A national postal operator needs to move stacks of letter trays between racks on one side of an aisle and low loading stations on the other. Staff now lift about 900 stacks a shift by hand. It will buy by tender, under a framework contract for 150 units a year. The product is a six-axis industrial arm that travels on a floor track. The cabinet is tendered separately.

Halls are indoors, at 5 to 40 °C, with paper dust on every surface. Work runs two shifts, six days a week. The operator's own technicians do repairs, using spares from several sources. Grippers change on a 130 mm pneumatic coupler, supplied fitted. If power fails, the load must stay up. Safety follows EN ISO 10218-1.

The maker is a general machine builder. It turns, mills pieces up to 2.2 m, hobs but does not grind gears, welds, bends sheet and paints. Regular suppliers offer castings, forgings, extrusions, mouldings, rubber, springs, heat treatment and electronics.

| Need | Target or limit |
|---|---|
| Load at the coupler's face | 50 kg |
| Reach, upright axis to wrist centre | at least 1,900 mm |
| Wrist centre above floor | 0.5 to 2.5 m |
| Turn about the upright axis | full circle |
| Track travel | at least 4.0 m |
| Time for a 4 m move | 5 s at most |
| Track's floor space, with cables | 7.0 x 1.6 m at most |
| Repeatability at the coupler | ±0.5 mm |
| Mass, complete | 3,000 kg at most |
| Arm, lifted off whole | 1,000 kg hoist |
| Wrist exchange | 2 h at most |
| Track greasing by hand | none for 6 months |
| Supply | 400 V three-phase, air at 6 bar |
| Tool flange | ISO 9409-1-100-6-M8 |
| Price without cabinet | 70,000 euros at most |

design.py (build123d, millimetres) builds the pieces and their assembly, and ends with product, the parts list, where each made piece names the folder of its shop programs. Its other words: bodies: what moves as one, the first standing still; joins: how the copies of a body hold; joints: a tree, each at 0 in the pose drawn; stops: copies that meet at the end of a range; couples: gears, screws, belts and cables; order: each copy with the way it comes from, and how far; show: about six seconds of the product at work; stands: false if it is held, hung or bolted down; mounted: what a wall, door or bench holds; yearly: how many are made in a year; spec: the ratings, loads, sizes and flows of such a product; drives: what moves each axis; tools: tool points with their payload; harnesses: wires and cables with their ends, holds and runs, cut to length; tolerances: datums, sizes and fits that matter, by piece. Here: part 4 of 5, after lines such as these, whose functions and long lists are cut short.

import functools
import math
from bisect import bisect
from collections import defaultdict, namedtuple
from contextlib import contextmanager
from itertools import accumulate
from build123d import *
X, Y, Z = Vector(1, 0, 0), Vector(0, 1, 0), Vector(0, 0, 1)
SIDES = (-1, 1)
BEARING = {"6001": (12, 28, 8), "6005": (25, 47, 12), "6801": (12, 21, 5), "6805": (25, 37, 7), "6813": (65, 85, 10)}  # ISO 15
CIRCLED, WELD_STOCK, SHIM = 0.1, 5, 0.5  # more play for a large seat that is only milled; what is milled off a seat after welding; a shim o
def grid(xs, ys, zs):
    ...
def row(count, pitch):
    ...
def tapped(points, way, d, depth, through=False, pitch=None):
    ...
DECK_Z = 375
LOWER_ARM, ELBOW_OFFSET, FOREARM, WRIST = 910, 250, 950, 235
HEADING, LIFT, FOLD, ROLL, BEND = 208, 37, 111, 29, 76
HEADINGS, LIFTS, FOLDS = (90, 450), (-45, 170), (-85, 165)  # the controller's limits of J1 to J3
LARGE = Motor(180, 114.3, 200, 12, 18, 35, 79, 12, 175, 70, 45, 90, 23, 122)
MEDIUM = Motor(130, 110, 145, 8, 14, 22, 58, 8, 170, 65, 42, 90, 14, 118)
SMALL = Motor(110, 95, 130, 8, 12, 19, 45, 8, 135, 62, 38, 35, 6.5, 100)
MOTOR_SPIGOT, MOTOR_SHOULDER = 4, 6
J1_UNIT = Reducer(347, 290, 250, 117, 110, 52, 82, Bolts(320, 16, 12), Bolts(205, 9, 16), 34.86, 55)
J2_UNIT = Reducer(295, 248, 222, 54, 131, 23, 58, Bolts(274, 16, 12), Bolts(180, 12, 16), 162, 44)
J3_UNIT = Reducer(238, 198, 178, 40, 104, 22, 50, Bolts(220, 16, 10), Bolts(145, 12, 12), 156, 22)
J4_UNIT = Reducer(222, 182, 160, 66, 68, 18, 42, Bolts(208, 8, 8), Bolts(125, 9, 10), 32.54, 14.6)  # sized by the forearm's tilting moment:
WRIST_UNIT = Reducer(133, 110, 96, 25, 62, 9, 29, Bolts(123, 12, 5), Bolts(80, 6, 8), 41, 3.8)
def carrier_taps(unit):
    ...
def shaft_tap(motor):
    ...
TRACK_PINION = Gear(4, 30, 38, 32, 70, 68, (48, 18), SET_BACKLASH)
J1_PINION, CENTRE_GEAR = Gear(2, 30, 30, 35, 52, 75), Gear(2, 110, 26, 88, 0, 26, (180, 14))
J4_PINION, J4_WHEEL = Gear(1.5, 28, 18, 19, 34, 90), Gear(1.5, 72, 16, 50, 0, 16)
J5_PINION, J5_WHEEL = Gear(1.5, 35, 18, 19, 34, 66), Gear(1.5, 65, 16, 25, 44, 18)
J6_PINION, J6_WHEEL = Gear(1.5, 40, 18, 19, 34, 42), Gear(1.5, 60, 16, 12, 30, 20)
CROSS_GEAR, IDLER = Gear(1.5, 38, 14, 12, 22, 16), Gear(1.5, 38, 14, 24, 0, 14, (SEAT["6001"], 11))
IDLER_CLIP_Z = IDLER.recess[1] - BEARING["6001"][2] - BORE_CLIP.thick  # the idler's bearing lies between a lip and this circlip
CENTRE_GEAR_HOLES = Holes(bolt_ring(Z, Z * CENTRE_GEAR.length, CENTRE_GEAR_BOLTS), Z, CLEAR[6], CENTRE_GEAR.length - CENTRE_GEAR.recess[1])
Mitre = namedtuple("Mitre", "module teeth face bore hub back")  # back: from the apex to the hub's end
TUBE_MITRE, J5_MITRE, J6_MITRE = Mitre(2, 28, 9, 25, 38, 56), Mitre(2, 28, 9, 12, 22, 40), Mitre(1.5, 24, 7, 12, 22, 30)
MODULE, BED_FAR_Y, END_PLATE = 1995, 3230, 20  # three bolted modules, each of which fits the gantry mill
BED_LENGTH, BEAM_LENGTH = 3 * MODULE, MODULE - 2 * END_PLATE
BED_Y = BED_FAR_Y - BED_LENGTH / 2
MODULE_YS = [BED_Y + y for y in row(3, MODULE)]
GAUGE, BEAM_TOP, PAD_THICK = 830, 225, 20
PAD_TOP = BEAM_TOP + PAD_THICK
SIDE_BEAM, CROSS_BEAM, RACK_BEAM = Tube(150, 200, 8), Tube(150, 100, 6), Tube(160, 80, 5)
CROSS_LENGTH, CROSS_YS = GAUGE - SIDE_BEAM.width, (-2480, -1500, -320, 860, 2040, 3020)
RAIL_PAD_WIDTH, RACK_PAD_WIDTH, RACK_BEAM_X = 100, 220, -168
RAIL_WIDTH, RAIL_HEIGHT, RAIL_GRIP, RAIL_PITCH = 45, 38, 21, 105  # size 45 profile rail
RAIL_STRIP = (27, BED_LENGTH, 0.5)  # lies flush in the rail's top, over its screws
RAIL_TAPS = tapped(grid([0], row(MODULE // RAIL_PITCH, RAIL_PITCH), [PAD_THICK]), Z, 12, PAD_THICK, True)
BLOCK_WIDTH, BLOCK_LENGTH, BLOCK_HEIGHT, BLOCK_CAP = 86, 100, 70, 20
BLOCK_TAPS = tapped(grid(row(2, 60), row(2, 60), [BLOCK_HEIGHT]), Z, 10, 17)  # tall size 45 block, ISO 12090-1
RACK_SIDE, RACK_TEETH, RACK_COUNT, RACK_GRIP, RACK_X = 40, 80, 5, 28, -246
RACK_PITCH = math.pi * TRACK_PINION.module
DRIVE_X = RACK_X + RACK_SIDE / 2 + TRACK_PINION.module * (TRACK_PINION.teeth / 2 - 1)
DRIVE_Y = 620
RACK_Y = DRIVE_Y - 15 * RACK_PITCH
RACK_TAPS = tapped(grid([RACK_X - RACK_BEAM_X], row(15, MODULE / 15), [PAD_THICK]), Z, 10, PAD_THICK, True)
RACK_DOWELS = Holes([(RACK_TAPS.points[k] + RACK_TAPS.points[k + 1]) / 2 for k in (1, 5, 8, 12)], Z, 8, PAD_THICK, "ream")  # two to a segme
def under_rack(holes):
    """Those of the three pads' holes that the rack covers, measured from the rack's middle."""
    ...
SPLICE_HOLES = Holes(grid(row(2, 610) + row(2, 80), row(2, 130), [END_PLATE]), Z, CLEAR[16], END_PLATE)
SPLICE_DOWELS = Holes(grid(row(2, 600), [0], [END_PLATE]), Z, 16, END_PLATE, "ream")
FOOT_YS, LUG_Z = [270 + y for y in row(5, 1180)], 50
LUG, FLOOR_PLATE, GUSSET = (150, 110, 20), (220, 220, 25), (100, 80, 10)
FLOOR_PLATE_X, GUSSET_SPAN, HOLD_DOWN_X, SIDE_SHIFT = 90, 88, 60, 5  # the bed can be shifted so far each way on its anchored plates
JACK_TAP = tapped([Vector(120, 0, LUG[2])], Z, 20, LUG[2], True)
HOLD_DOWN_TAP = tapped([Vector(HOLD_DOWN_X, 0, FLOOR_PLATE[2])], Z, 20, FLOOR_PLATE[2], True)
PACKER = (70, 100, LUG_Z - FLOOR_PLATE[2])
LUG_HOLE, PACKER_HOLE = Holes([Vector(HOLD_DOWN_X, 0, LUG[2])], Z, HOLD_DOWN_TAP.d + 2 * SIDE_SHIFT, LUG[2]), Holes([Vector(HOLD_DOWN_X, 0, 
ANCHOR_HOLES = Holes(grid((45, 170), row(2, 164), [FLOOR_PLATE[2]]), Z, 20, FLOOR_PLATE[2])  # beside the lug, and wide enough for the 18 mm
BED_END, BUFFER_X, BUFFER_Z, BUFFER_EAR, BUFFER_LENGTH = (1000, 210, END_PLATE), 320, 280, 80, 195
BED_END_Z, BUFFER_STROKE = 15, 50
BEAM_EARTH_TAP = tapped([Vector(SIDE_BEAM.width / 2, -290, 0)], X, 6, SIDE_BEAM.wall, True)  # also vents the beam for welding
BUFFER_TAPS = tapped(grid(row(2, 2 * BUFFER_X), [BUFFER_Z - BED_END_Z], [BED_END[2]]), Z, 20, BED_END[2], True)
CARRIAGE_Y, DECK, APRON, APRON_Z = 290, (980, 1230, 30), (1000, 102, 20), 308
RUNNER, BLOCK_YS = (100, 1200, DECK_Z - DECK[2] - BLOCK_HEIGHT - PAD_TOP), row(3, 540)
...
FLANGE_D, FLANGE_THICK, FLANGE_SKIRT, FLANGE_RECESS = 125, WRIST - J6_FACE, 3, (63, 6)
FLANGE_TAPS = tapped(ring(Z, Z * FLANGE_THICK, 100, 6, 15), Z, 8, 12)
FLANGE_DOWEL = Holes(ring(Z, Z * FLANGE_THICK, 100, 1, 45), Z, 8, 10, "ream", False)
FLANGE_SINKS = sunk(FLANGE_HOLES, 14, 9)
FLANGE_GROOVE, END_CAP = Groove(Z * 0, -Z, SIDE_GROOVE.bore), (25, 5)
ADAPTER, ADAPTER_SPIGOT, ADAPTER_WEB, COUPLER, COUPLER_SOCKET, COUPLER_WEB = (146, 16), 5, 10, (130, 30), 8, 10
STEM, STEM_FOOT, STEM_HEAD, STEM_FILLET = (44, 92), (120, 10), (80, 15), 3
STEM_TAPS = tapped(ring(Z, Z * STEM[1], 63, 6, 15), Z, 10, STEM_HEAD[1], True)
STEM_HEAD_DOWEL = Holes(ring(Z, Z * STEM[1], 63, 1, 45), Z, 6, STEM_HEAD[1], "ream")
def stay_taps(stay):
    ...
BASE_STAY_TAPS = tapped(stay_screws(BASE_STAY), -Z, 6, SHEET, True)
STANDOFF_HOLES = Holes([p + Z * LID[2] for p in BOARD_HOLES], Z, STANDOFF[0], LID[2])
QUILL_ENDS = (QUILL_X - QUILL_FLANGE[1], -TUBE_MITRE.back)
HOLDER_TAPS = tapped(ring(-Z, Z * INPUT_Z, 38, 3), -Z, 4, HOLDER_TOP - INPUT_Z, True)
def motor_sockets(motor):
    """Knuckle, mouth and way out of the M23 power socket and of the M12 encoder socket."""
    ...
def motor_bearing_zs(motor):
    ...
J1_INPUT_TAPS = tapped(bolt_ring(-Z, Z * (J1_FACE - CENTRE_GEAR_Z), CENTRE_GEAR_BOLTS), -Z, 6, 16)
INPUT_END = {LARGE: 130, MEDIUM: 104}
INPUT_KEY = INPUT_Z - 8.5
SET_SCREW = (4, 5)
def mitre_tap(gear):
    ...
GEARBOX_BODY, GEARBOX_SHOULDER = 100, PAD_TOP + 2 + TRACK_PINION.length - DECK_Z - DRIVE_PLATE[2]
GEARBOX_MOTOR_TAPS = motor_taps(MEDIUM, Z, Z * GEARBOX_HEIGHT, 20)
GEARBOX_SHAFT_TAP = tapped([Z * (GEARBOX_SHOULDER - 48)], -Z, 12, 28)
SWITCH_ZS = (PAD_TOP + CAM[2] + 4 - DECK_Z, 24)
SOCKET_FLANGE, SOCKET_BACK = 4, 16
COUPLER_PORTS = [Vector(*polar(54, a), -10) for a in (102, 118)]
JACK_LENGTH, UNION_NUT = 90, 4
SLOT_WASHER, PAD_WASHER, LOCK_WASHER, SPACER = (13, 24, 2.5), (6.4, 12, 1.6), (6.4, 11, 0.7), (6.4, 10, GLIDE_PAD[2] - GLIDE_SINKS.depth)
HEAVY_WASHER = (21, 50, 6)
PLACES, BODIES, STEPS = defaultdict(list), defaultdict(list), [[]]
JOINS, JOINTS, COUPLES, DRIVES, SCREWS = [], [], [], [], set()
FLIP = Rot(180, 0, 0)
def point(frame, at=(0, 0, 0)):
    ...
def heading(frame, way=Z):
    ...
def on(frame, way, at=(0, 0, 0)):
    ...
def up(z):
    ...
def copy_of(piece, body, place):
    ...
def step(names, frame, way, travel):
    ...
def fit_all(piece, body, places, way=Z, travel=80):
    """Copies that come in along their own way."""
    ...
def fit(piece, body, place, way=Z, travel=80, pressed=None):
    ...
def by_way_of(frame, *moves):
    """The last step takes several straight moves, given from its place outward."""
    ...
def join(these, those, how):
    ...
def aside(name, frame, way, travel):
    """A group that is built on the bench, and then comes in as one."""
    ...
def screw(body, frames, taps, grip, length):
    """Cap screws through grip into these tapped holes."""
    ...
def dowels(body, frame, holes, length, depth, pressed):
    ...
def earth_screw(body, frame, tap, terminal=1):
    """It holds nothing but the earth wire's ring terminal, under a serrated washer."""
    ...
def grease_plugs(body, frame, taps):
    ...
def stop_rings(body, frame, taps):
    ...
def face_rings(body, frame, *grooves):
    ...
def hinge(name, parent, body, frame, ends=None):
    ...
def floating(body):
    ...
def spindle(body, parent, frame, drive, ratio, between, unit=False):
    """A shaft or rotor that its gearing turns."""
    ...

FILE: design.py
def meshed(place, gear, mate_place, mate):
    """The place turned about its z until the gear's teeth stand in its mate's gaps."""
    spot = Z * 10 if isinstance(gear, Mitre) else Z * 0
    there, here = ((a.inverse() * b * Pos(spot)).position for a, b in ((mate_place, place), (place, mate_place)))
    sense = 1 if Vector(heading(place)).dot(Vector(heading(mate_place))) < -0.5 else -1
    phase = 0.5 + sense * math.atan2(there.Y, there.X) * mate.teeth / math.tau
    return place * Rot(0, 0, math.degrees(math.atan2(here.Y, here.X)) - phase * 360 / gear.teeth)


def bearing(name, place, way, inner, outer, travel=60):
    """inner, outer: the body and the copy that carry each ring; None for a seat that comes later, or that the ring slides into."""
    rings = step([copy_of(f"Bearing {name} {part}", body, place) for part, (body, seat) in (("inner ring", inner), ("outer ring", outer))], place, way, travel)
    for race, (body, seat) in zip(rings, (inner, outer)):
        if seat:
            join([race], [seat], "press")
    return rings


MOTOR_NAMES, MOTORS = {LARGE: "Large motor", MEDIUM: "Medium motor", SMALL: "Small motor"}, {}


def motor_unit(axis, motor, body, place, rotor_place):
    name = MOTOR_NAMES[motor]
    parts = [copy_of(f"{name} {part}", body, place) for part in ("stator", "brake", "encoder")] + [copy_of(f"{name} rotor", f"{axis} rotor", rotor_place)]
    MOTORS[axis] = (motor, place, *parts)
    step(parts + [copy_of(f"{name} bearing", rider, place * up(z)) for rider, z in zip(floating(f"{axis} rotor"), motor_bearing_zs(motor))], place, -Z, 100)


def geared_motor(axis, motor, body, place, pinion, end_screw, wheel, wheel_place, wheel_copy, wheel_joint):
    """A motor with its pinion keyed on and drawn against the shoulder."""
    rotor, seat = f"{axis} rotor", up(MOTOR_SHOULDER + pinion.length) * FLIP
    pinion_place = meshed(place * seat, pinion, wheel_place, wheel)
    thick = END_WASHERS[motor.end_screw][2]
    with aside(f"{axis} motor", place, -Z, 130):
        motor_unit(axis, motor, body, place, pinion_place * seat)
        name = fit(f"{axis} pinion", rotor, pinion_place, -Z, 100)
        fit(f"End washer M{motor.end_screw}", rotor, pinion_place * FLIP, travel=20)
        screw(rotor, pinion_place * seat, shaft_tap(motor), MOTOR_SHOULDER + pinion.length + thick - motor.reach, end_screw)
    ratio = -wheel.teeth / pinion.teeth * round(Vector(heading(pinion_place)).dot(Vector(heading(wheel_place))))
    spindle(rotor, body, pinion_place, wheel_joint, ratio, [name, wheel_copy])


def direct_motor(axis, motor, unit, body, place, carrier):
    """A motor on the joint's axis, with the reducer's input gear keyed on."""
    rotor, grip = f"{axis} rotor", INPUT_END[motor] - motor.reach
    with aside(f"{axis} motor", place, -Z, 190):
        motor_unit(axis, motor, body, place, place)
        gear = fit(f"{axis} reducer input", rotor, place, travel=100)
        screw(rotor, place, shaft_tap(motor), grip, 5 * round((grip + 1.5 * motor.end_screw) / 5))
    spindle(rotor, body, place, axis, unit.ratio, [gear, carrier], True)


def reducer(name, unit, place, case_body, carrier_body, input_body=None, input_place=None):
    parts = [copy_of(f"{name} reducer case", case_body, place), copy_of(f"{name} reducer carrier", carrier_body[0], carrier_body[1])]
    parts = step(parts + ([copy_of(f"{name} reducer input", input_body, input_place)] if input_body else []), place, Z, 150)
    fit(f"{name} O-ring", case_body, place * up(-unit.seat - 5.5), -Z, 130)
    return parts


CLAMP_NAMES, HOLDS = {BIG_CLAMP: "Conduit clamp", MID_CLAMP: "Bundle clamp", SMALL_CLAMP: "Hose clamp", LEAD_CLAMP: "Lead clamp", TWIN_CLAMP: "Air clamp", FOUR_LINES: "Pipe clamp", THREE_LINES: "Small pipe clamp", ONE_LINE: "Pipe clip"}, {}


def clamp_on(name, clamp, body, frame, taps):
    a, b = taps.points
    place = frame * Plane(origin=(a + b) / 2, x_dir=b - a, z_dir=taps.way).location
    HOLDS[name] = {"by": fit(CLAMP_NAMES[clamp], body, place, travel=40), "at": point(place, Z * clamp.height), "along": heading(place, Y)}
    return screw(body, frame, taps, clamp.foot, min(clamp.foot + taps.depth, 16 if clamp.screw == 5 else 20))[-1]


END_WASHERS = {8: (9, 28, 3), 12: (13.5, 44, 4)}  # ISO 7094
FLOOR = Pos(0, 0, 0)
BASE = up(DECK_Z)
TURRET = BASE * Rot(0, 0, HEADING)
ARM = TURRET * Pos(SHOULDER) * Rot(0, -LIFT, 0)
CASE = ARM * Pos(ELBOW) * Rot(0, FOLD, 0) * up(ELBOW_OFFSET)
FORE = CASE * Rot(ROLL, 0, 0)
BODY = FORE * Pos(FOREARM, 0, 0)
HAND = BODY * Rot(0, -BEND, 0)
TOOL = on(HAND, X, X * J6_FACE)

# ---------------------------------------------------------------- bed: on the chain's side the feet point inward
FEET = [Pos(s * GAUGE / 2 - SIDE_BEAM.width / 2, y) * Rot(0, 0, 180) for s in SIDES for y in FOOT_YS]
RAIL_PADS, RACK_PADS = [Pos(s * GAUGE / 2, y, BEAM_TOP) for y in MODULE_YS for s in SIDES], [Pos(RACK_BEAM_X, y, BEAM_TOP) for y in MODULE_YS]
BED_ENDS = [Pos(0, BED_Y, BED_END_Z) * Rot(0, 0, a) * Pos(0, BED_LENGTH / 2) * Rot(90, 0, 0) for a in (180, 0)]
CROSSINGS = [Pos(0, y, BEAM_TOP - RACK_BEAM.height - CROSS_BEAM.height / 2) * Rot(0, 0, 90) for y in CROSS_YS]
RESTS = [Pos(REST_X, y, REST_TOP - REST.height / 2) * Rot(0, 0, -90) for y in REST_YS]


def splice_place(middle, side):
    return on(FLOOR, Y * side, (0, middle + side * BEAM_LENGTH / 2, BEAM_TOP - SIDE_BEAM.height / 2))


def bed_module(name, middle):
    """MIG welded and stress-relieved at 600 C; then seats, shoulders and holes are cut in one holding. Gives its side beams."""
    def own(places):
        return [place for place in places if abs(place.position.Y - middle) < MODULE / 2]

    with aside(name, FLOOR, Z, 300):
        feet = own(FEET)
        sides = fit_all("Side beam", "bed", [pad * up(-SIDE_BEAM.height / 2) for pad in own(RAIL_PADS)])
        crossings = fit_all("Cross beam", "bed", own(CROSSINGS), travel=250)
        beams = sides + fit_all("Rack beam", "bed", [pad * up(-RACK_BEAM.height / 2) for pad in own(RACK_PADS)], travel=120)
        join(crossings, beams, "weld")
        for s, end, last in zip(SIDES, BED_ENDS, MODULE_YS[::2]):
            join([fit("Bed end", "bed", end, -Z) if middle == last else fit("Splice plate", "bed", splice_place(middle, s))], beams, "weld")
        for pad, under in zip(fit_all("Rail pad", "bed", own(RAIL_PADS)) + fit_all("Rack pad", "bed", own(RACK_PADS)), beams):
            join([pad], [under], "weld")
        lugs = fit_all("Foot lug", "bed", [foot * up(LUG_Z) for foot in feet], X, 60)
        gussets = fit_all("Gusset", "bed", [foot * Pos(0, y + GUSSET[2] / 2, LUG_Z + LUG[2]) * Rot(90, 0, 0) for foot in feet for y in row(2, GUSSET_SPAN)], Y, 200)
        for k, lug in enumerate(lugs):
            join([lug, *gussets[2 * k:2 * k + 2]], [sides[2 * k // len(lugs)]], "weld")
            join(gussets[2 * k:2 * k + 2], [lug], "weld")
        if own(RESTS):
            join(fit_all("Chain rest", "bed", own(RESTS), Y), sides[1:], "weld")
        fit_all("Jack nut", "bed", [foot * up(LUG_Z) * Pos(JACK_TAP.points[0]) for foot in feet])
        fit_all("Jack screw", "bed", [foot * Pos(JACK_TAP.points[0].X, 0, FLOOR_PLATE[2] + JACK_LENGTH) for foot in feet], travel=100)
    return sides


floor_plates = fit_all("Floor plate", "bed", FEET)
side_beams = [bed_module(f"{name} module", y) for name, y in zip(("near", "middle", "far"), MODULE_YS)]
for splice in (splice_place(BED_Y, s) for s in SIDES):
    splice_pins = fit_all("Dowel 16x40", "bed", [splice * Pos(p.X, p.Y) for p in SPLICE_DOWELS.points], -Z, 45)
    join(splice_pins, [f"Splice plate-{PLACES['Splice plate'].index(splice) + 1}"], "press")
    screw("bed", splice, tapped(SPLICE_HOLES.points, -Z, 16, 0), END_PLATE, 60)
    fit_all("Nut M16", "bed", [splice * Pos(p) * up(END_PLATE) for p in SPLICE_HOLES.points], travel=21)
# The jack screws only level the bed. A packer, shimmed to each gap, then carries the lug, and the hold-down screw clamps solid steel.
for s in SIDES:
    fit_all("Packer", "bed", [foot * up(FLOOR_PLATE[2]) for foot in FEET if s * (foot.position.Y - BED_Y) > 0], Y * -s, 160)
fit_all("Heavy washer", "bed", [foot * up(LUG_Z) * Pos(LUG_HOLE.points[0]) for foot in FEET])
screw("bed", FEET, HOLD_DOWN_TAP, PACKER[2] + LUG[2] + HEAVY_WASHER[2], 75)
# The plates still lie loose, and move with the bed while it is lined up. Only then is the concrete drilled, through their holes.
floor_anchors = fit_all("Floor anchor", "bed", [foot * Pos(p) for foot in FEET for p in ANCHOR_HOLES.points], travel=200)
rails = fit_all("Rail", "bed", [Pos(s * GAUGE / 2, BED_Y, PAD_TOP) for s in SIDES])
screw("bed", RAIL_PADS, RAIL_TAPS, RAIL_GRIP, 35)
for rail, place in zip(rails, PLACES["Rail"]):
    join([fit("Rail strip", "bed", place * up(RAIL_HEIGHT - RAIL_STRIP[2]), travel=20)], [rail], "glue")
RACK = Pos(RACK_X, RACK_Y, PAD_TOP)
rack = fit("Rack", "bed", RACK)
screw("bed", RACK, under_rack(RACK_TAPS), RACK_GRIP, 40)
dowels("bed", RACK, under_rack(RACK_DOWELS), 50, 16, rack)
fit_all("Limit cam", "bed", [Pos(SWITCH_X, y, PAD_TOP) for y in CAM_YS])
screw("bed", PLACES["Limit cam"], CAM_TAPS._replace(points=CAM_HOLES.points), -CAM_SINKS.depth, 30)
buffers = [fit_all("Buffer", "bed", [end * Pos(p) for p in BUFFER_TAPS.points], travel=30) for end in BED_ENDS]
fit_all("Glide pad", "bed", [Pos(CHAIN_X, y, REST_TOP) * Rot(0, 0, -90) for y in REST_YS])
for piece, z in (("Spacer sleeve", 0), ("Washer M6", SPACER[2])):  # the screws clamp steel, not the acetal
    fit_all(piece, "bed", [rest * Pos(p) * up(z) for rest in RESTS for p in REST_TAPS.points])
screw("bed", RESTS, REST_TAPS, SPACER[2] + PAD_WASHER[2], 30)
EARTHED_BEAM = RAIL_PADS[3] * up(-SIDE_BEAM.height / 2)
earth_screw("bed", EARTHED_BEAM, BEAM_EARTH_TAP)
TROUGH_AT = Pos(CHAIN_X, TROUGH_Y)
trough = fit("Trough", "bed", TROUGH_AT)
trough_anchors = fit_all("Trough anchor", "bed", [TROUGH_AT * Pos(p) for p in TROUGH_ANCHORS.points])

# ---------------------------------------------------------------- carriage and its drive
JOINTS.append({"name": "track", "type": "slide", "on": "bed", "moves": "carriage", "at": [0, CARRIAGE_Y, PAD_TOP + RAIL_HEIGHT], "axis": [0, 1, 0], "range": TRAVEL})
BLOCKS = [Pos(s * GAUGE / 2, CARRIAGE_Y + y, PAD_TOP) for y in BLOCK_YS for s in SIDES]
for guide in BLOCKS:
    step([copy_of("Guide block", "carriage", guide), copy_of("Ball return", "carriage", guide)], FLOOR, Y, 3600)
with aside("carriage", FLOOR, Z, 200):  # MIG welded, stress-relieved, then milled and drilled
    deck = fit("Deck", "carriage", BASE)
    welded = [fit(name, "carriage", Pos(s * GAUGE / 2, CARRIAGE_Y, PAD_TOP + BLOCK_HEIGHT), -Z) for name, s in zip(("Datum runner", "Runner"), SIDES)]
    strikers = fit_all("Striker", "carriage", [Pos(x, CARRIAGE_Y + y, DECK_Z - DECK[2] - STRIKER[2]) for y in row(2, 2 * STRIKER_Y) for x in row(2, 2 * BUFFER_X)], -Z)
    welded += [fit("Apron", "carriage", on(FLOOR, Y * s, (0, CARRIAGE_Y + s * DECK[1] / 2, APRON_Z + APRON[1] / 2))) for s in SIDES]
    welded.append(fit("Pinion guard", "carriage", Pos(DRIVE_X, DRIVE_Y, PAD_TOP + GUARD_GAP), -Z))
    join(welded + strikers, [deck], "weld")
    FELT = Pos(FELT_AT) * up(FELT_Z)
    felt_axle, felt_pinion = step([copy_of("Felt axle", "carriage", BASE * Pos(FELT_AT) * up(-DECK[2])), copy_of("Felt pinion", "felt pinion", FELT)], FLOOR, -Z, 30)
    for (name, (clamp, *place)), taps in zip(DECK_LINES.items(), DECK_LINE_TAPS):
        clamp_on(name, clamp, "carriage", BASE, taps)
    INLETS = [on(guide * up(BLOCK_HEIGHT), X * -s, (-s * RUNNER[0] / 2, 0, RUNNER[2] / 2)) for guide, s in zip(BLOCKS, SIDES * 3)]
    inlet_fittings = [fit("Grease fitting", "carriage", place, travel=15) for place in INLETS]
    LUBRICATOR_PLACE = BASE * Pos(LUBRICATOR_AT)
    lubricator = fit("Lubricator", "carriage", LUBRICATOR_PLACE)
    screw("carriage", BASE, DECK_LUBRICATOR_TAPS, LUBRICATOR_FOOT[1], 16)
spindle("felt pinion", "carriage", FELT, "track", 360 / (FELT_PINION.teeth * RACK_PITCH), [felt_pinion, rack])
screw("carriage", BLOCKS, BLOCK_TAPS, RUNNER[2] + DECK[2] - DECK_BLOCK_SINKS.depth, 60)
DRIVE = BASE * Pos(DRIVE_X, DRIVE_Y)
GEARBOX = DRIVE * up(DRIVE_PLATE[2])
PINION = GEARBOX * up(GEARBOX_SHOULDER - TRACK_PINION.length)
with aside("track drive", FLOOR, Z, 200):
    fit("Drive plate", "carriage", DRIVE)
    gearbox = step([copy_of(f"Gearbox {part}", body, GEARBOX) for part, body in (("case", "carriage"), ("adapter", "carriage"), ("output", "track pinion"), ("input", "track rotor"))], GEARBOX, Z, 150)
    screw("carriage", DRIVE, GEARBOX_TAPS, GEARBOX_FLANGE, 25)
    track_pinion = fit("Track pinion", "track pinion", PINION, -Z)
    fit("End washer M12", "track pinion", PINION * up(TRACK_PINION.recess[1]) * FLIP, travel=30)
    screw("track pinion", GEARBOX, GEARBOX_SHAFT_TAP, 6, 25)
fit_all("Washer M12", "carriage", [GEARBOX * Pos(p) for p in DRIVE_SLOTS], travel=20)
screw("carriage", BASE, DECK_DRIVE_TAPS, DRIVE_PLATE[2] + SLOT_WASHER[2], 35)
motor_unit("track", MEDIUM, "carriage", GEARBOX * up(GEARBOX_HEIGHT) * FLIP, GEARBOX * up(GEARBOX_HEIGHT) * FLIP)
join([gearbox[3]], [MOTORS["track"][-1]], "press")  # the gearbox grips the keyed shaft with its own clamping hub
screw("carriage", GEARBOX, GEARBOX_MOTOR_TAPS, MEDIUM.flange, 25)
spindle("track pinion", "carriage", PINION, "track", 360 / (TRACK_PINION.teeth * RACK_PITCH), [track_pinion, rack])
spindle("track rotor", "carriage", GEARBOX * up(GEARBOX_HEIGHT), "track pinion", 10, [gearbox[3], gearbox[2]], True)
switch = fit("Limit switch", "carriage", BASE * Pos(DECK_SWITCH_TAP.points[0]), travel=110)
clamp_on("deck", MID_CLAMP, "carriage", BASE, DECK_CLAMP_TAPS)
fit("Chain bracket", "carriage", up(SHELF_Z))
screw("carriage", BASE, DECK_BRACKET_TAPS, SHEET, 16)
chain = [copy_of("Energy chain", "carriage", Pos(CHAIN_X, 0, SHEET))]
for name, body, place in (("trough", "bed", Pos(CHAIN_X, CHAIN_FIXED_Y, SHEET)), ("shelf", "carriage", Pos(CHAIN_X, CHAIN_MOVING_Y, SHELF_Z + SHEET))):
    chain.append(copy_of("Chain anchor", body, place))
    HOLDS[name] = {"by": chain[-1], "at": point(place, (0, ANCHOR_RING, MID_CLAMP.height)), "along": [0, -1, 0]}
step(chain, FLOOR, Z, 70)
by_way_of(FLOOR, Z * 70, X * 300)
screw("bed", TROUGH_AT, TROUGH_CHAIN_TAPS, ANCHOR[2], 14)
screw("carriage", up(SHELF_Z), BRACKET_CHAIN_TAPS, ANCHOR[2], 14)
dowels("carriage", BASE, DECK_DOWELS, 40, 19, deck)

# ---------------------------------------------------------------- J1: the carrier stands on the base, the case turns with the turret
hinge("J1", "carriage", "turret", BASE * up(J1_FACE), [a - HEADING for a in HEADINGS])
J1_PLACE, CENTRE_PLACE = on(TURRET, -Z, Z * J1_FACE), on(TURRET, -Z, Z * (CENTRE_GEAR_Z + CENTRE_GEAR.length))
with aside("pedestal", FLOOR, Z, 500):
    base = fit("Base", "carriage", BASE)
    dowels("carriage", BASE, BASE_POST_DOWELS, 40, 23, base)
    STOP = BASE * Pos(0, STOP_Y)
    with aside("J1 stop", BASE, Y, 40):
        fit("Stop rod", "carriage", on(STOP, X, Z * STOP_ROD_Z))  # greased
        dog, crush_tubes = fit("Stop dog", "stop dog", STOP, X, 180), []
        for name, post in (("left post", STOP * Rot(0, 0, 180) * Pos(STOP_POST_X, 0)), ("right post", STOP * Pos(STOP_POST_X, 0))):
            with aside(name, post, X, 20):
                holder = fit("Stop post", "carriage", post)
                crush_tubes.append(fit("Crush tube", "carriage", on(post, -X, (STOP_SOCKET, 0, CRUSH_Z)), travel=20))
                join([holder], crush_tubes[-1:], "glue")
    screw("carriage", BASE, BASE_POST_TAPS, STOP_POST[1], 90)
    fit("Cable sleeve", "carriage", BASE, travel=120, pressed=base)
    DRAIN = on(BASE, -Z, BASE_DRAIN.points[0] + Z * BASE_DRAIN_SINK.depth)
    drain_fitting = fit("Drain fitting", "carriage", DRAIN, travel=15)
    face_rings("carriage", BASE, BASE_GROOVE)
    with aside("turret", FLOOR, Z, 260):
        turret = fit("Turret", "turret", TURRET)
        screw("turret", TURRET, TURRET_STOP_TAP, -TURRET_STOP_SINK.depth, 30)
        with aside("J1 reducer", FLOOR, -Z, 120):
            j1_unit = reducer("J1", J1_UNIT, J1_PLACE, "turret", ("carriage", on(BASE, -Z, Z * J1_FACE)), "centre gear", J1_PLACE)
            centre_gear = fit("Centre gear", "centre gear", CENTRE_PLACE, -Z)
            screw("centre gear", J1_PLACE, J1_INPUT_TAPS, CENTRE_GEAR_HOLES.depth, 20)
        screw("turret", TURRET, TURRET_J1_TAPS, J1_UNIT.seat - J1_UNIT.front, 50)
    screw("carriage", on(BASE, -Z, Z * J1_FACE), carrier_taps(J1_UNIT), BASE_CARRIER_HOLES.depth - BASE_CARRIER_SINKS.depth, 50)
    by_way_of(FLOOR, Z * -260)
    LOW_STAY = BASE * Rot(0, 0, 180) * up(LEDGE_AT.Z)
    fit("Base stay", "carriage", LOW_STAY)
    by_way_of(FLOOR, Z * 5, X * 80, Z * -150)
    screw("carriage", LOW_STAY, BASE_STAY_TAPS, LEDGE_AT.Z - BASE_STAY_SINKS.depth, 16)
    clamp_on("base", SMALL_CLAMP, "carriage", LOW_STAY, stay_taps(BASE_STAY))  # its screws face the window
for s in SIDES:
    screw("carriage", BASE, DECK_BASE_TAPS._replace(points=[p for p in FOOT_BOLTS if p.X * s > 0]), FOOT_THICK - BASE_FOOT_SINKS.depth, 50)
    by_way_of(FLOOR, Z * 65, X * (500 * s))
JOINTS.append({"name": "stop dog", "type": "slide", "on": "carriage", "moves": "stop dog", "at": point(STOP, Z * STOP_ROD_Z), "axis": [1, 0, 0], "range": row(2, 2 * DOG_TRAVEL),
               "holds_by": "load"})  # it stays where the turret's stop screw leaves it
spindle("centre gear", "turret", CENTRE_PLACE, "J1", J1_UNIT.ratio, [j1_unit[2], j1_unit[1]], True)
fit("Sleeve seal", "turret", TURRET * up(TURRET_TOP - SLEEVE_SEAL[2]), travel=30, pressed=turret)
grease_plugs("turret", TURRET, TURRET_J1_PLUG)
face_rings("turret", TURRET, TURRET_MOTOR_GROOVE)
geared_motor("J1", LARGE, "turret", TURRET * Pos(J1_MOTOR) * Rot(0, 0, J1_MOTOR_ANGLE) * FLIP, J1_PINION, 25, CENTRE_GEAR, CENTRE_PLACE, centre_gear, "centre gear")
screw("turret", TURRET, TURRET_MOTOR_TAPS, LARGE.flange, 30)
fit("Zero plate", "carriage", on(BASE, -Y, ZERO_AT), travel=20)
screw("carriage", BASE, ZERO_TAPS, ZERO_PLATE[2], 8)

# ---------------------------------------------------------------- J2
J2_PLACE, J2_OUT = on(TURRET, Y, SHOULDER + Y * J2_FACE), on(ARM, Y, Y * J2_FACE)
hinge("J2", "turret", "lower arm", J2_PLACE, [LIFT - a for a in LIFTS[::-1]])
with aside("J2 reducer", J2_PLACE, Z, 260):
    j2_unit = reducer("J2", J2_UNIT, J2_PLACE, "turret", ("lower arm", J2_OUT))
screw("turret", TURRET, TURRET_J2_TAPS, J2_UNIT.seat - J2_UNIT.front, 55)
with aside("lower arm", ARM, Y, 200):
    fit("Lower arm", "lower arm", ARM)
    face_rings("lower arm", ARM, ARM_J2_GROOVE, ARM_J3_GROOVE)
    j2_stop, j3_stop = (stop_rings("lower arm", ARM, taps)[0] for taps in ARM_STOP_TAPS)
screw("lower arm", J2_OUT, carrier_taps(J2_UNIT), ARM_J2_HOLES.depth - ARM_J2_SINKS.depth, 55)
fit("Shoulder cover", "lower arm", on(ARM, Y, Y * J2_HUB_Y))
screw("lower arm", ARM, ARM_J2_COVER_TAPS, SHOULDER_COVER.thick, 12)
grease_plugs("lower arm", ARM, ARM_PLUG)
grease_plugs("turret", TURRET, TURRET_J2_PLUGS)
face_rings("turret", TURRET, TURRET_J2_GROOVE)
direct_motor("J2", LARGE, J2_UNIT, "turret", on(TURRET, Y, J2_MOTOR) * Rot(0, 0, 180), j2_unit[1])
screw("turret", TURRET, TURRET_J2_MOTOR_TAPS, LARGE.flange, 30)

# ---------------------------------------------------------------- J3
J3_PLACE, J3_OUT = on(CASE, Y, J3_AT + Y * J3_FACE), on(ARM, Y, ELBOW + Y * J3_FACE)
hinge("J3", "lower arm", "elbow", J3_PLACE, [a - FOLD for a in FOLDS])
with aside("elbow", J3_PLACE, -Z, 120):
    elbow_housing = fit("Elbow housing", "elbow", CASE)
    with aside("J3 reducer", J3_PLACE, Z, 120):
        j3_unit = reducer("J3", J3_UNIT, J3_PLACE, "elbow", ("lower arm", J3_OUT))
    screw("elbow", CASE, ELBOW_J3_TAPS, J3_UNIT.seat - J3_UNIT.front, 45)
screw("lower arm", J3_OUT, carrier_taps(J3_UNIT), ARM_J3_HOLES.depth, 45)

fit("Elbow cover", "lower arm", on(ARM, Y, ELBOW + Y * J3_COVER_Y) * Rot(0, 0, 45))
screw("lower arm", ARM, ARM_J3_COVER_TAPS, ELBOW_COVER.thick, 12)
grease_plugs("elbow", CASE, ELBOW_PLUGS)
face_rings("elbow", CASE, ELBOW_MOTOR_GROOVE)
direct_motor("J3", MEDIUM, J3_UNIT._replace(ratio=-J3_UNIT.ratio), "elbow", on(CASE, Y, J3_MOTOR), j3_unit[1])
screw("elbow", CASE, ELBOW_MOTOR_TAPS, MEDIUM.flange, 25)

# ---------------------------------------------------------------- J4
J4_PLACE, J4_WHEEL_PLACE, SHAFTS = on(CASE, X, X * J4_FACE), on(CASE, -X, X * J4_WHEEL_X), on(FORE, X)
hinge("J4", "elbow", "forearm", J4_PLACE, [-360 - ROLL, 360 - ROLL])


def needles(bar, tube):
    """A needle bearing on the floor of each seat in the tube, and a seal outside the one toward the splines."""
    for way, end, depth in zip((-Z, Z), (bar.start, bar.steps[-1][1]), bar.seats):
        mouth = on(SHAFTS, way, Z * end)
        fit("Needle bearing", "J5 tube", mouth * up(-depth), travel=30, pressed=tube)
        if depth == SEALED_SEAT:
            fit("Shaft seal", "J5 tube", mouth * up(NEEDLE[2] - depth), travel=15, pressed=tube)


with aside("forearm", CASE, X, 200):
    j4_unit = reducer("J4", J4_UNIT, J4_PLACE * Rot(0, 0, NOSE_TURN), "elbow", ("forearm", on(FORE, X, X * J4_FACE)), "J4 input", J4_PLACE)
    with aside("long tube", FORE, X, 160):
        j5_tube = fit("J5 tube", "J5 tube", SHAFTS)
        needles(J5_TUBE, j5_tube)
        fit("Circlip 25", "J5 tube", SHAFTS * up(J5_TUBE.clips[2]), -Z, 140)
        bearing("6805", SHAFTS * up(TUBE_BEARING_XS[1]), Z, ("J5 tube", j5_tube), ("J4 input", j4_unit[2]), 340)
        fit("Circlip 25", "J5 tube", SHAFTS * up(J5_TUBE.clips[3]), travel=340)
    bearing("6805", SHAFTS * up(TUBE_BEARING_XS[0]), -Z, ("J5 tube", j5_tube), ("J4 input", j4_unit[2]))  # pressed by both rings at once
    fit("Circlip 25", "J5 tube", SHAFTS * up(J5_TUBE.clips[1]), -Z)
    with aside("forearm tube", FORE, X, 340):
        forearm = fit("Forearm", "forearm", FORE)
        face_rings("forearm", FORE, *FOREARM_GROOVES, FOREARM_FRONT_GROOVE)
        fit("Tube seal", "forearm", SHAFTS * up(FOREARM_START + FOREARM_REAR_SEAT.steps[1][1] - TUBE_SEAL[2]), -Z, 30, forearm)
        fit("Tube seal", "forearm", on(FORE, -X, X * (SPLINE_ROOM_XS[1] - FOREARM_SEAL_SEAT.depth + TUBE_SEAL[2])), -Z, 160, forearm)
        grease_plugs("forearm", FORE, FOREARM_PLUGS)
        dowels("forearm", FORE, FOREARM_DOWEL, 20, 11, forearm)
    screw("forearm", FORE, FOREARM_REAR_TAPS, J4_UNIT.length, 90)
    j4_wheel = fit("J4 wheel", "J4 input", J4_WHEEL_PLACE, travel=60)
    fit("Circlip 50", "J4 input", J4_WHEEL_PLACE * up(J4_WHEEL.length), travel=40)
    with aside("long shaft", FORE, X, 620):
        j6_shaft = fit("J6 shaft", "J6 shaft", SHAFTS)
        fit("Circlip 12", "J6 shaft", SHAFTS * up(J6_SHAFT.clips[1]), travel=35)
        fit("Support washer", "J6 shaft", SHAFTS * up(J6_SHAFT.clips[1] - SUPPORT[2]), -Z, 500)
        fit("Thrust washer", floating("J6 shaft")[0], SHAFTS * up(TUBE_END), -Z, 500)
    J5_WHEEL_PLACE, J6_WHEEL_PLACE = on(FORE, -X, X * J5_WHEEL_X), on(FORE, -X, X * J6_WHEEL_X)
    fit("Key 8x5", "J5 tube", SHAFTS * up(J5_TUBE.keys[0]), X, 10)
    j5_wheel = fit("J5 wheel", "J5 tube", J5_WHEEL_PLACE)
    fit("Circlip 25", "J5 tube", SHAFTS * up(J5_TUBE.clips[0]), -Z)
    fit("Thrust washer", floating("J6 shaft")[0], SHAFTS * up(J6_WHEEL_X), -Z)
    fit("Key 4x4", "J6 shaft", SHAFTS * up(J6_SHAFT.keys[0]), X, 10)
    j6_wheel = fit("J6 wheel", "J6 shaft", J6_WHEEL_PLACE, pressed=j6_shaft)  # the shaft is backed through the forearm's open end
    fit("Circlip 12", "J6 shaft", SHAFTS * up(J6_SHAFT.clips[0]), -Z, 20)
screw("elbow", CASE, ELBOW_J4_TAPS, J4_UNIT.seat - J4_UNIT.front, 35)
spindle("J4 input", "elbow", J4_WHEEL_PLACE, "J4", -J4_UNIT.ratio, [j4_unit[2], j4_unit[1]], True)

# ---------------------------------------------------------------- wrist
J5_PLACE, J5_OUT = on(BODY, -Y, Y * J5_FACE), on(HAND, -Y, Y * J5_FACE)
hinge("J5", "forearm", "wrist", on(BODY, -Y), [-120 - BEND, 120 - BEND])
hinge("J6", "wrist", "flange", TOOL, [-360, 360])
APEX = on(BODY, -X)
J5_APEX = meshed(on(BODY, -Y), J5_MITRE, APEX, TUBE_MITRE)
FIRST_CROSS = meshed(on(BODY, Y), J6_MITRE, APEX, J6_MITRE)
ON_CROSS = up(CARTRIDGE_TOP + CROSS_GEAR.length) * FLIP
IDLER_PLACE = meshed(on(HAND, Y, X * IDLER_X) * ON_CROSS, IDLER, FIRST_CROSS * ON_CROSS, CROSS_GEAR)
SECOND_CROSS = meshed(on(HAND, Y, X * CROSS_X) * ON_CROSS, CROSS_GEAR, IDLER_PLACE, IDLER) * ON_CROSS
J6_APEX = meshed(on(HAND, X, X * CROSS_X), J6_MITRE, SECOND_CROSS, J6_MITRE)


def cross_shaft(body, parent, frame, x, taps, place, cheek=None):
    """A cartridge with its two bearings, shaft and mitre gear, screwed down on the shim that gives the mesh its backlash; then the spur gear. Gives both gears.
    cheek: the body and the copy that turn on a 6813 round the cartridge."""
    fit("Cartridge shim", parent, on(frame, Y, (x, HEAD_Y, 0)))
    with aside(body, place, Z, 100):
        cartridge = fit("Cartridge", parent, on(frame, Y, X * x))
        if cheek:  # the bare cartridge stands on the anvil, collar down; later a stepped sleeve on outer ring and collar takes the group into the cheek
            bearing("6813", on(HAND, Y, Y * CHEEK_BEARING_YS[0]), -Z, (parent, cartridge), cheek, 40)
        lower = bearing("6001", place * up(J6_MITRE.back), -Z, (body, None), (parent, cartridge), 20)[0]
        bar = fit("Cross shaft", body, place, pressed=lower)
        bearing("6001", place * up(CARTRIDGE_TOP - BEARING["6001"][2]), Z, (body, bar), (parent, cartridge), 35)  # pressed by both rings at once
        fit_all("Key 4x4", body, [place * up(z) for z in CROSS_SHAFT.keys], X, 10)
        mitre = fit("Mitre gear 24", body, place, -Z, 40, bar)
    screw(parent, frame, taps, CARTRIDGE_HOLES.depth + SHIM - CARTRIDGE_SINKS.depth, 25)
    gear = fit("Cross gear", body, place * ON_CROSS, -Z, 30, bar)
    fit("Circlip 12", body, place * up(CROSS_SHAFT.clips[0]), travel=15)
    return mitre, gear


def wrist_reducer(axis, place, housing, carrier, mitre, piece, apex):
    """The input gear goes in first, with its bearing, holder and mitre gear; the reducer slides over it. Gives carrier, input gear and mitre gear."""
    body, (case_body, casting), turned_place = f"{axis} input", housing, apex * up(mitre.back - INPUT_Z)
    with aside(body, place, Z, 110):
        holder = fit("Bearing holder", case_body, place)
        inner = bearing("6001", place * up(INPUT_Z), -Z, (body, None), (case_body, None), 20)[0]
        pinion = fit("Wrist reducer input", body, turned_place, travel=40, pressed=inner)
        fit("Key 4x4", body, turned_place * up(INPUT_KEY), X, 10)
        fit("Bearing retainer", case_body, place, -Z, 25)
        screw(case_body, place, HOLDER_TAPS, RETAINER[2], 10)
        gear = fit(piece, body, apex, -Z, 40, pinion)
    join([holder], [casting], "press")
    with aside(f"{axis} reducer", place, Z, 110):
        parts = reducer("Wrist", WRIST_UNIT, place, case_body, carrier)
    return parts[1], pinion, gear


with aside("wrist", FORE, X, 160):
    wrist_body = fit("Wrist body", "forearm", BODY)
    grease_plugs("forearm", BODY * up(-BODY_PLUG_SINK.depth), BODY_PLUG)
    fit("Quill shim", "forearm", on(BODY, X, X * (QUILL_X - SHIM)), -Z, 20)  # chosen, like the cartridges' shims, in steps of 0.05 for 0.06 to 0.1 of backlash
    with aside("drive shafts", FORE, -X, 300):
        quill = fit("Quill", "forearm", on(BODY, X))
        with aside("outer stub", FORE, X, 280):
            j5_stub = fit("J5 stub", "J5 tube", SHAFTS)
            needles(J5_STUB, j5_stub)
            bearing("6005", SHAFTS * up(STUB_BEARING_XS[1]), Z, ("J5 tube", j5_stub), ("forearm", quill))
        bearing("6005", SHAFTS * up(STUB_BEARING_XS[0]), -Z, ("J5 tube", j5_stub), ("forearm", quill), 70)  # pressed by both rings at once
        fit("Circlip 25", "J5 tube", SHAFTS * up(J5_STUB.clips[0]), -Z, 60)
        fit("Tube seal", "forearm", on(BODY, -X, X * (QUILL_ENDS[0] + 1 + TUBE_SEAL[2])), travel=60, pressed=quill)
        fit("Key 8x5", "J5 tube", SHAFTS * up(J5_STUB.keys[0]), X, 10)
        tube_mitre = fit("Mitre gear 28 bore 25", "J5 tube", APEX, -Z, 40)
        fit("Set screw", "J5 tube", on(APEX, Y, (0, TUBE_MITRE.bore / 2 + SET_SCREW[1], mitre_tap(TUBE_MITRE).points[0].Z)), travel=15)
        with aside("inner stub", FORE, X, 360):
            j6_stub = fit("J6 stub", "J6 shaft", SHAFTS)
            fit("Thrust washer", floating("J6 shaft")[0], SHAFTS * up(STUB_END), travel=30)
            fit("Key 4x4", "J6 shaft", SHAFTS * up(J6_STUB.keys[0]), X, 15)
            shaft_mitre = fit("Mitre gear 24", "J6 shaft", APEX, -Z, 40, j6_stub)
            fit("Circlip 12", "J6 shaft", SHAFTS * up(J6_STUB.clips[1]), travel=15)
        fit("Thrust washer", floating("J6 shaft")[0], SHAFTS * up(STUB_START - THRUST[2]), -Z, 35)
        fit("Support washer", "J6 shaft", SHAFTS * up(STUB_START - THRUST_PACK), -Z, 35)
        fit("Circlip 12", "J6 shaft", SHAFTS * up(J6_STUB.clips[0]), -Z, 35)
    screw("forearm", BODY, BODY_QUILL_TAPS, QUILL_FLANGE[1], 16)
    j5_unit = wrist_reducer("J5", J5_PLACE, ("forearm", wrist_body), ("wrist", J5_OUT), J5_MITRE, "Mitre gear 28 bore 12", J5_APEX)
    screw("forearm", BODY, BODY_J5_TAPS, WRIST_UNIT.seat - WRIST_UNIT.front, 30)
    wrist_housing = fit("Wrist housing", "wrist", HAND, X, 200)
    fit("Cheek seal", "wrist", on(HAND, Y, Y * (GEAR_FLOOR - BEARING["6813"][2])) * FLIP, -Z, 60, wrist_housing)
    first_mitre, first_gear = cross_shaft("first cross shaft", "forearm", BODY, 0, BODY_CARTRIDGE_TAPS, FIRST_CROSS, ("wrist", wrist_housing))
    second_mitre, second_gear = cross_shaft("second cross shaft", "wrist", HAND, CROSS_X, HOUSING_CARTRIDGE_TAPS, SECOND_CROSS)
    PIN = on(HAND, Y, X * IDLER_X)
    idler_pin = fit("Idler pin", "wrist", PIN, pressed=wrist_housing)
    with aside("idler", PIN, Z, 40):
        idler = fit("Idler", "idler", IDLER_PLACE)
        bearing("6001", PIN * up(PIN_YS[2]), Z, ("wrist", idler_pin), ("idler", idler), 20)
        fit("Bore circlip", "idler", IDLER_PLACE * up(IDLER_CLIP_Z), -Z, 15)
    fit("Circlip 12", "wrist", PIN * up(PIN_YS[3]), travel=15)
    fit("Wrist cover", "wrist", HAND, Y, 30)
    screw("wrist", HAND, HOUSING_COVER_TAPS, COVER_THICK - COVER_SINKS.depth, 12)
    grease_plugs("wrist", HAND, COVER_PLUG)
    dowels("wrist", HAND, HOUSING_DOWELS, 20, 11, wrist_housing)
    with aside("wrist side", HAND, -Y, 30):
        wrist_side = fit("Wrist side", "wrist", HAND)
        bearing("6801", J5_OUT, -Z, ("J5 input", None), ("wrist", wrist_side), 20)
        face_rings("wrist", HAND, SIDE_GROOVE)
        grease_plugs("wrist", HAND, SIDE_PLUG)
    screw("wrist", HAND, HOUSING_POST_TAPS, SIDE_THICK - SIDE_SINKS.depth, 25)
    screw("wrist", J5_OUT, carrier_taps(WRIST_UNIT), SIDE_THICK - SIDE_SINKS.depth + J5_FACE - POST_Y, 20)
    j6_unit = wrist_reducer("J6", TOOL * Rot(0, 0, 15), ("wrist", wrist_housing), ("flange", TOOL), J6_MITRE, "Mitre gear 24", J6_APEX)
    screw("wrist", HAND, HOUSING_J6_TAPS, WRIST_UNIT.seat - WRIST_UNIT.front, 30)
    with aside("flange", TOOL, Z, 30):
        tool_flange = fit("Tool flange", "flange", TOOL)
        bearing("6801", TOOL, -Z, ("J6 input", None), ("flange", tool_flange), 20)
        fit("End cap", "flange", TOOL * up(FLANGE_THICK - FLANGE_RECESS[1] - END_CAP[1]), travel=20, pressed=tool_flange)
        face_rings("flange", TOOL, FLANGE_GROOVE)
    screw("flange", TOOL, carrier_taps(WRIST_UNIT), FLANGE_THICK - FLANGE_SINKS.depth, 25)
    fit("J6 sleeve", "J6 shaft", SHAFTS, -Z, 30)
    fit("J5 sleeve", "J5 tube", SHAFTS, -Z, 100)
for way in (Y, -Y, Z, -Z):
    screw("forearm", FORE, FOREARM_FRONT_TAPS._replace(points=[p for p in FOREARM_FRONT_TAPS.points if p.dot(way) > NOTCH_FLOOR]), BODY_FLANGE, 35)
    by_way_of(FORE, X * 40, way * 100)
spindle("J5 input", "forearm", J5_APEX, "J5", WRIST_UNIT.ratio, [j5_unit[1], j5_unit[0]], True)
spindle("J5 tube", "forearm", APEX, "J5 input", -1, [tube_mitre, j5_unit[2]])
spindle("J6 input", "wrist", J6_APEX, "J6", WRIST_UNIT.ratio, [j6_unit[1], j6_unit[0]], True)
spindle("second cross shaft", "wrist", SECOND_CROSS, "J6 input", -1, [second_mitre, j6_unit[2]])
spindle("idler", "wrist", PIN, "second cross shaft", -1, [idler, second_gear])
spindle("first cross shaft", "wrist", FIRST_CROSS, "idler", -1, [first_gear, idler])
spindle("J6 shaft", "forearm", APEX, "first cross shaft", -1, [shaft_mitre, first_mitre])

# ---------------------------------------------------------------- the gears and motors behind the elbow
dowels("elbow", CASE, ELBOW_DOWELS, 20, 11, elbow_housing)
fit("Motor plate", "elbow", CASE, -X, 260)
screw("elbow", CASE, ELBOW_PLATE_TAPS, PLATE_HOLES.depth - PLATE_SINKS.depth, 25)
grease_plugs("elbow", CASE, PLATE_PLUGS)
face_rings("elbow", CASE, *PLATE_GROOVES)
for at, taps, turn, axis, *gearing in zip(WRIST_MOTORS, PLATE_MOTOR_TAPS, (180, 90, 90), ("J4", "J5", "J6"), (J4_PINION, J5_PINION, J6_PINION), (65, 45, 20), (J4_WHEEL, J5_WHEEL, J6_WHEEL),
                                          (J4_WHEEL_PLACE, J5_WHEEL_PLACE, J6_WHEEL_PLACE), (j4_wheel, j5_wheel, j6_wheel), ("J4 input", "J5 tube", "J6 shaft")):
    geared_motor(axis, SMALL, "elbow", on(CASE, X, at) * Rot(0, 0, turn), *gearing)
    screw("elbow", CASE, taps, SMALL.flange, 22)

# ---------------------------------------------------------------- tool
STEM_PLACE = TOOL * up(FLANGE_THICK + ADAPTER_WEB)
COUPLER_PLACE = STEM_PLACE * up(STEM[1] - COUPLER_SOCKET)
dowels("flange", TOOL, FLANGE_DOWEL, 28, 9, tool_flange)
fit("Tool adapter", "flange", TOOL)
stem = fit("Tool stem", "flange", STEM_PLACE)
screw("flange", TOOL, FLANGE_TAPS, ADAPTER_WEB + STEM_FOOT[1], 30)
dowels("flange", STEM_PLACE, STEM_HEAD_DOWEL, 20, 12, stem)
coupler = fit("Tool coupler", "flange", COUPLER_PLACE)
screw("flange", STEM_PLACE, STEM_TAPS, COUPLER_WEB, 25)

# ---------------------------------------------------------------- what holds the cables
HIGH_STAY = TURRET * up(TURRET_TOP)
with aside("turret stay", TURRET, Z, 300):
    fit("Turret stay", "turret", HIGH_STAY)
    clamp_on("mast", SMALL_CLAMP, "turret", HIGH_STAY, stay_taps(TURRET_STAY))
screw("turret", TURRET, TURRET_STAY_TAPS, SHEET, 14)
TRAY = TURRET * up(TRAY_Z)
fit("Cable tray", "turret", TRAY, -X, 200)
screw("turret", TURRET, TRAY_TAPS, SHEET, 20)
for name, (clamp, at), taps in zip(("tray in", "tray motors", "tray out"), TRAY_CLAMPS, TRAY_CLAMP_TAPS):
    clamp_on(name, clamp, "turret", TRAY, taps)
for name, taps in zip(("arm low", "arm high"), ARM_CLAMP_TAPS):
    clamp_on(name, BIG_CLAMP, "lower arm", ARM, taps)
fit("Elbow strap", "elbow", CASE, travel=120)
screw("elbow", CASE, ELBOW_STRAP_TAPS, SHEET, 14)
clamp_on("elbow", BIG_CLAMP, "elbow", CASE, STRAP_CLAMP_TAPS)
clamp_on("hose", TWIN_CLAMP, "elbow", CASE, STRAP_LOOP_TAPS)
clamp_on("ring", SMALL_CLAMP, "elbow", CASE, STRAP_HOSE_TAPS)
with aside("guide", FORE, Z, 130):
    fit("Guide strip", "forearm", FORE)
    clamp_on("guide", BIG_CLAMP, "forearm", FORE, GUIDE_CLAMP_TAPS)
screw("forearm", FORE, FOREARM_GUIDE_TAPS, SHEET, 14)
last_clamp_screw = clamp_on("wrist", SMALL_CLAMP, "wrist", HAND, HOUSING_CLAMP_TAPS)
PANEL_PLACE = on(BASE, Y, (0, PANEL_Y, PANEL_Z))
LID_PLACE = PANEL_PLACE * Pos(BOARD_X, 0, PANEL[2])
BOARD_PLACE = LID_PLACE * up(LID[2] - STANDOFF[1]) * FLIP
with aside("connector plate", PANEL_PLACE, Z, 60):
    fit("Connector plate", "carriage", PANEL_PLACE)
    sockets = fit_all("Socket", "carriage", [PANEL_PLACE * Pos(x, 0, PANEL[2]) for x in SOCKET_XS], travel=30)
    screw("carriage", PANEL_PLACE, SOCKET_TAPS, SOCKET_FLANGE, 8)
    unions = fit_all("Air union", "carriage", [PANEL_PLACE * Pos(p) for p in AIR_HOLES.points], travel=35)
    fit_all("Union nut", "carriage", [PANEL_PLACE * Pos(p.X, p.Y) * FLIP for p in AIR_HOLES.points], travel=30)
    drain_union = fit("Drain union", "carriage", PANEL_PLACE * Pos(DRAIN_HOLE.points[0]), travel=35)
    fit("Drain nut", "carriage", PANEL_PLACE * Pos(DRAIN_HOLE.points[0]) * up(-PANEL[2]) * FLIP, travel=30)
    earth_bar = fit("Earth bar", "carriage", PANEL_PLACE * Pos(EARTH_BAR_X, 0) * FLIP, travel=30)  # on a patch that is masked from the paint
    screw("carriage", PANEL_PLACE, EARTH_BAR_TAPS, EARTH_BAR[2], 12)
screw("carriage", BASE, PANEL_TAPS, PANEL[2], 12)
earth_screw("carriage", BASE, BASE_EARTH_TAP)
with aside("battery lid", PANEL_PLACE, Z, 60):
    lid = fit("Battery lid", "carriage", LID_PLACE)
    join(fit_all("Standoff", "carriage", [LID_PLACE * Pos(p) * FLIP for p in STANDOFF_HOLES.points], -Z, 20), [lid], "press")  # self-clinching
    board = fit("Battery board", "carriage", BOARD_PLACE, travel=30)
    screw("carriage", BOARD_PLACE, tapped(BOARD_HOLES, Z, 3, STANDOFF[1]), BOARD[2], 6)
screw("carriage", PANEL_PLACE, LID_TAPS, LID[2], 8)

# Rated and peak load (N or N m) and speed at each joint: the lower of the reducer's rating and the motor's through the gearing.
RATINGS = {"track": (2300, 6500, 1200), "J1": (1900, 4900, 140), "J2": (3700, 9300, 110), "J3": (1600, 4000, 130), "J4": (265, 660, 220), "J5": (240, 610, 220), "J6": (185, 550, 300)}
for axis, (rated, peak, speed) in RATINGS.items():
    DRIVES.append({"joint": axis, "by": [MOTORS[axis][2], MOTORS[axis][5]], "rated": rated, "peak": peak, "speed": speed, "brake": True} | {"J5": {"with": "J4"}, "J6": {"with": "J5"}}.get(axis, {}))


# ================================================================ wiring
# The cabinet (isolator, a breaker for each of the seven drives, fused 24 V supply, two-channel stop circuit that cuts the drives and drops the brakes) stands apart.
#   Motor phases   400 V from each axis' drive: J1, J2 10 A; J3, track 7 A; J4 to J6 3 A   X1 (18 + PE), track cable; M23 plugs (5 + PE)
#   Brakes         24 V, 1 A at most, from each drive's brake output                       a cable of their own to X2; two contacts of each M23 plug
#   Encoders       5 V, 0.15 A and one RS-485 pair from each drive                         X2, track encoder cable; M12 plugs; 0.19 V is lost with 5 m to the cabinet
#   Turn counters  3.3 V, 0.6 mA from the battery board (the track's cell is on its drive)  spare contacts of X2, a core of each encoder cable
#   Overtravel     24 V, 0.1 A, two outputs to the safety module                           switch cable, M12 plug
#   Earth          6 mm2 from the cabinet's bar to bed and base                            an M6 screw on each, under its own ring terminal
#                  X1's leading contact to the earth bar; from there a wire to each motor  the leading contact of each M23 plug; screens end in the hoods' EMC glands
#   Tool air       6 bar from a 5/2 valve at the cabinet: one hose locks, one releases     unions on the connector plate
#                  a spring sets the valve to lock when it has no current
AXES = ("J1", "J2", "J3", "J4", "J5", "J6")
AMPS = dict(zip(AXES, (10, 10, 7, 3, 3, 3)), track=7)
SECTIONS, EARTH_WIRE = {10: 2.5, 7: 1.5, 3: 0.75}, "6 mm2 flex green-yellow"
M23 = {"U": 1, "V": 2, "PE": 3, "BRAKE+": 4, "BRAKE-": 5, "W": 6}  # the third place is the leading earth contact, bonded to the shell
COLOURS = {"U": "black", "V": "brown", "W": "grey", "PE": "green-yellow", "BRAKE+": "red", "BRAKE-": "blue"}
PHASES = [(axis, net) for axis in AXES for net in "UVW"]  # contacts 1 to 18 of X1
BRAKES = [(axis, net) for axis in AXES for net in ("BRAKE+", "BRAKE-")]  # contacts 25 to 36 of X2, between the encoders and the cells


def core(axis, net, here, there):
    return [f"{axis}_{net}", str(here), str(there), COLOURS[net], {"PE": 0, "BRAKE+": 1, "BRAKE-": 1}.get(net, AMPS[axis])]


def motor_wire(axis, net, start):
    name, here, there, colour, amps = core(axis, net, start, f"{axis} power.{M23[net]}")
    return ["PE" if net == "PE" else name, here, there, f"{SECTIONS[3 if 'BRAKE' in net else AMPS[axis]]} mm2 flex PTFE 600 V {colour}", amps]

def encoder_cores(axis, here, there, supply):
    """supply: the section of the 5 V pair."""
    cores = (("5V", f"red {supply} mm2", 0.15), ("0V", f"black {supply} mm2", 0.15), ("SD+", "blue", 0.02), ("SD-", "violet", 0.02))
    return [[f"{axis}_{net}", str(here + k), str(there + k), colour, amps] for k, (net, colour, amps) in enumerate(cores, 1)]


def cell_core(here):
    return [["VBAT", str(here), "5", "orange", 0.001]]


def end_on(name, by, frame, at, out, across=None):
    return {"on": name, "by": by, "at": point(frame, at), "out": heading(frame, out)} | ({"row": heading(frame, across)} if across else {})


def motor_ends(*axes):
    ends = {}
    for axis in axes:
        motor, place, stator, brake, encoder, rotor = MOTORS[axis]
        for (at, mouth, out), part, name, plug in zip(motor_sockets(motor), (brake, encoder), ("power", "encoder"), ("M23 6", "M12 8")):
            ends[f"{axis} {name}"] = end_on(part, plug, place, mouth, out) | {"keyed": f"sleeve marked {axis}"}
    return ends


def breakout(frame, at, along):
    return {"at": point(frame, at), "along": heading(frame, Vector(along).normalized())}


def way_through(frame, *points):
    return [point(frame, p) for p in points]


def sleeved(*via):
    return {"via": list(via), "cover": "brown sleeve"}


def hoses(start, end):
    return [{"kind": "grey PU hose 6x4", "d": 6, "from": start.format(k), "to": end.format(k)} for k in (1, 2)]


def insert_pins(x, columns):
    return {str(k): point(PANEL_PLACE, p + (x, 0, 0)) for k, p in enumerate(grid(row(columns, 27 / columns), row(6, 9), [PANEL[2] - SOCKET_BACK]), 1)} | {"PE": point(PANEL_PLACE, (x, 30, PANEL[2] - SOCKET_BACK))}


TRACK_HARNESS = {
    "name": "Track",
    "ends": {"cabinet": {"by": "open", "at": list(Vector(HOLDS["trough"]["at"]) + Y * 30), "out": [0, -1, 0]},
             "switch": end_on(switch, "M12 4", BASE, (SWITCH_X, SWITCH_Y, SWITCH_ZS[1]), Z), **motor_ends("track"),
             "earth": end_on(base, "ring M6", BASE, BASE_EARTH_TAP.points[0], X, Y),
             **{f"X{k}": end_on(socket, f"heavy-duty {pins}", PANEL_PLACE, (x, 0, PANEL[2] + SOCKET[2]), Z, Y) | {"amps": amps, "keyed": "coding pins"}
                for k, (socket, x, pins, amps) in enumerate(zip(sockets, SOCKET_XS, (len(PHASES) + 1, 42), (16, 10)), 1)},
             **{f"air {k}": end_on(union, "fitting", PANEL_PLACE, at + Z * UNION_ZS[1], Z) for k, (union, at) in enumerate(zip(unions, AIR_HOLES.points), 1)}},
    "holds": {name: HOLDS[name] for name in ("trough", "shelf", "deck")} | {"drive": breakout(FLOOR, (325, 930, 455), (0.4, 1, 0))},
    "runs": [{"via": ["cabinet", 30, "trough"], "cover": "ties"},
             {"via": ["trough", round(CHAIN_FIXED_Y + CHAIN_MOVING_Y + 2 * (ANCHOR_RING - CHAIN_BEND_Y) + math.pi * CHAIN_RADIUS), "shelf"], "chain": True},
             {"via": ["shelf", 540, [500, 1100, 380], "drive"], "cover": "ties"}, {"via": ["drive", 265, "deck"], "cover": "braid"},
             ["drive", 605, [180, 690, 640], "track power"], ["drive", 660, [190, 680, 690], "track encoder"], ["drive", 550, [100, 780, 530], "switch"],
             ["deck", 575, "X1"], ["deck", 505, "X2"], ["deck", 510, "air 1"], ["deck", 505, "air 2"], ["deck", 535, "earth"]],
    "wires": [["PE", "cabinet.71", "earth.1", EARTH_WIRE]],
    "cables": [{"kind": "7x2.5 screened chain cable", "from": "cabinet", "to": "X1", "cores": [core(*phase, k, k) for k, phase in enumerate(PHASES[:6], 1)] + [["PE", "19", "PE", COLOURS["PE"], 0]]},
               {"kind": "12x1.5 screened chain cable", "from": "cabinet", "to": "X1", "cores": [core(*phase, k, k) for k, phase in enumerate(PHASES[6:], 7)]},
               {"kind": "12x0.75 screened chain cable", "from": "cabinet", "to": "X2", "cores": [core(*lead, 19 + k, 24 + k) for k, lead in enumerate(BRAKES, 1)]},
               *[{"kind": "12x0.25 screened chain cable, twisted pairs", "from": "cabinet", "to": "X2", "cores": [c for k in half for c in encoder_cores(AXES[k], 31 + 4 * k, 4 * k, 0.75)]} for half in ((0, 1, 2), (3, 4, 5))],
               {"kind": "6x1.5 screened chain cable", "from": "cabinet", "to": "track power", "cores": [core("track", net, 55 + pin, pin) for net, pin in M23.items()]},
               {"kind": "6x0.25 screened chain cable, twisted pairs", "from": "cabinet", "to": "track encoder", "cores": encoder_cores("track", 61, 0, 0.5) + cell_core(66)},
               {"kind": "4x0.34 chain cable", "from": "cabinet", "to": "switch",
                "cores": [[net, str(66 + k), str(k), colour, 0.1] for k, (net, colour) in enumerate((("+24V", "brown"), ("OSSD2", "white"), ("0V", "blue"), ("OSSD1", "black")), 1)]},
               *hoses("cabinet", "air {}")],
}
ARM_HARNESS = {
    "name": "Arm",
    "after": last_clamp_screw,  # the connector plate follows; its tails let it come 200 off the base
    "ends": {**motor_ends(*AXES), "cells": {"board": board, "ref": "J1"},
             # crimp contacts that latch in the sockets' inserts
             **{f"X{k}": end_on(socket, "spring", PANEL_PLACE, (x, 0, PANEL[2] - SOCKET_BACK), -Z, Y) | {"pins": insert_pins(x, columns)} for k, (socket, x, columns) in enumerate(zip(sockets, SOCKET_XS, (3, 7)), 1)},
             "bar": end_on(earth_bar, "screw", PANEL_PLACE, (EARTH_BAR_X, 0, -EARTH_BAR[2]), -Z, Y) | {"pitch": 9},
             **{f"air {k}": end_on(union, "fitting", PANEL_PLACE, at + Z * UNION_ZS[0], -Z) for k, (union, at) in enumerate(zip(unions, AIR_HOLES.points), 1)},
             **{f"tool {k}": end_on(coupler, "fitting", COUPLER_PLACE, at, -Z) for k, at in enumerate(COUPLER_PORTS, 1)}},
    "holds": {name: HOLDS[name] for name in ("base", "mast", "tray in", "tray motors", "tray out", "arm low", "arm high", "elbow", "hose", "ring", "wrist")}
             | {"tails": breakout(BASE, (10, 95, 95), (-1, 0.35, 0)), "mouth": breakout(CASE, (256, 168, 112), (-0.18, -0.3, 1)),
                "top": breakout(CASE, (110, 10, 205), (-1, -0.4, 0)), "side": breakout(CASE, (215, -165, 50), (0.1, -0.35, -1))},
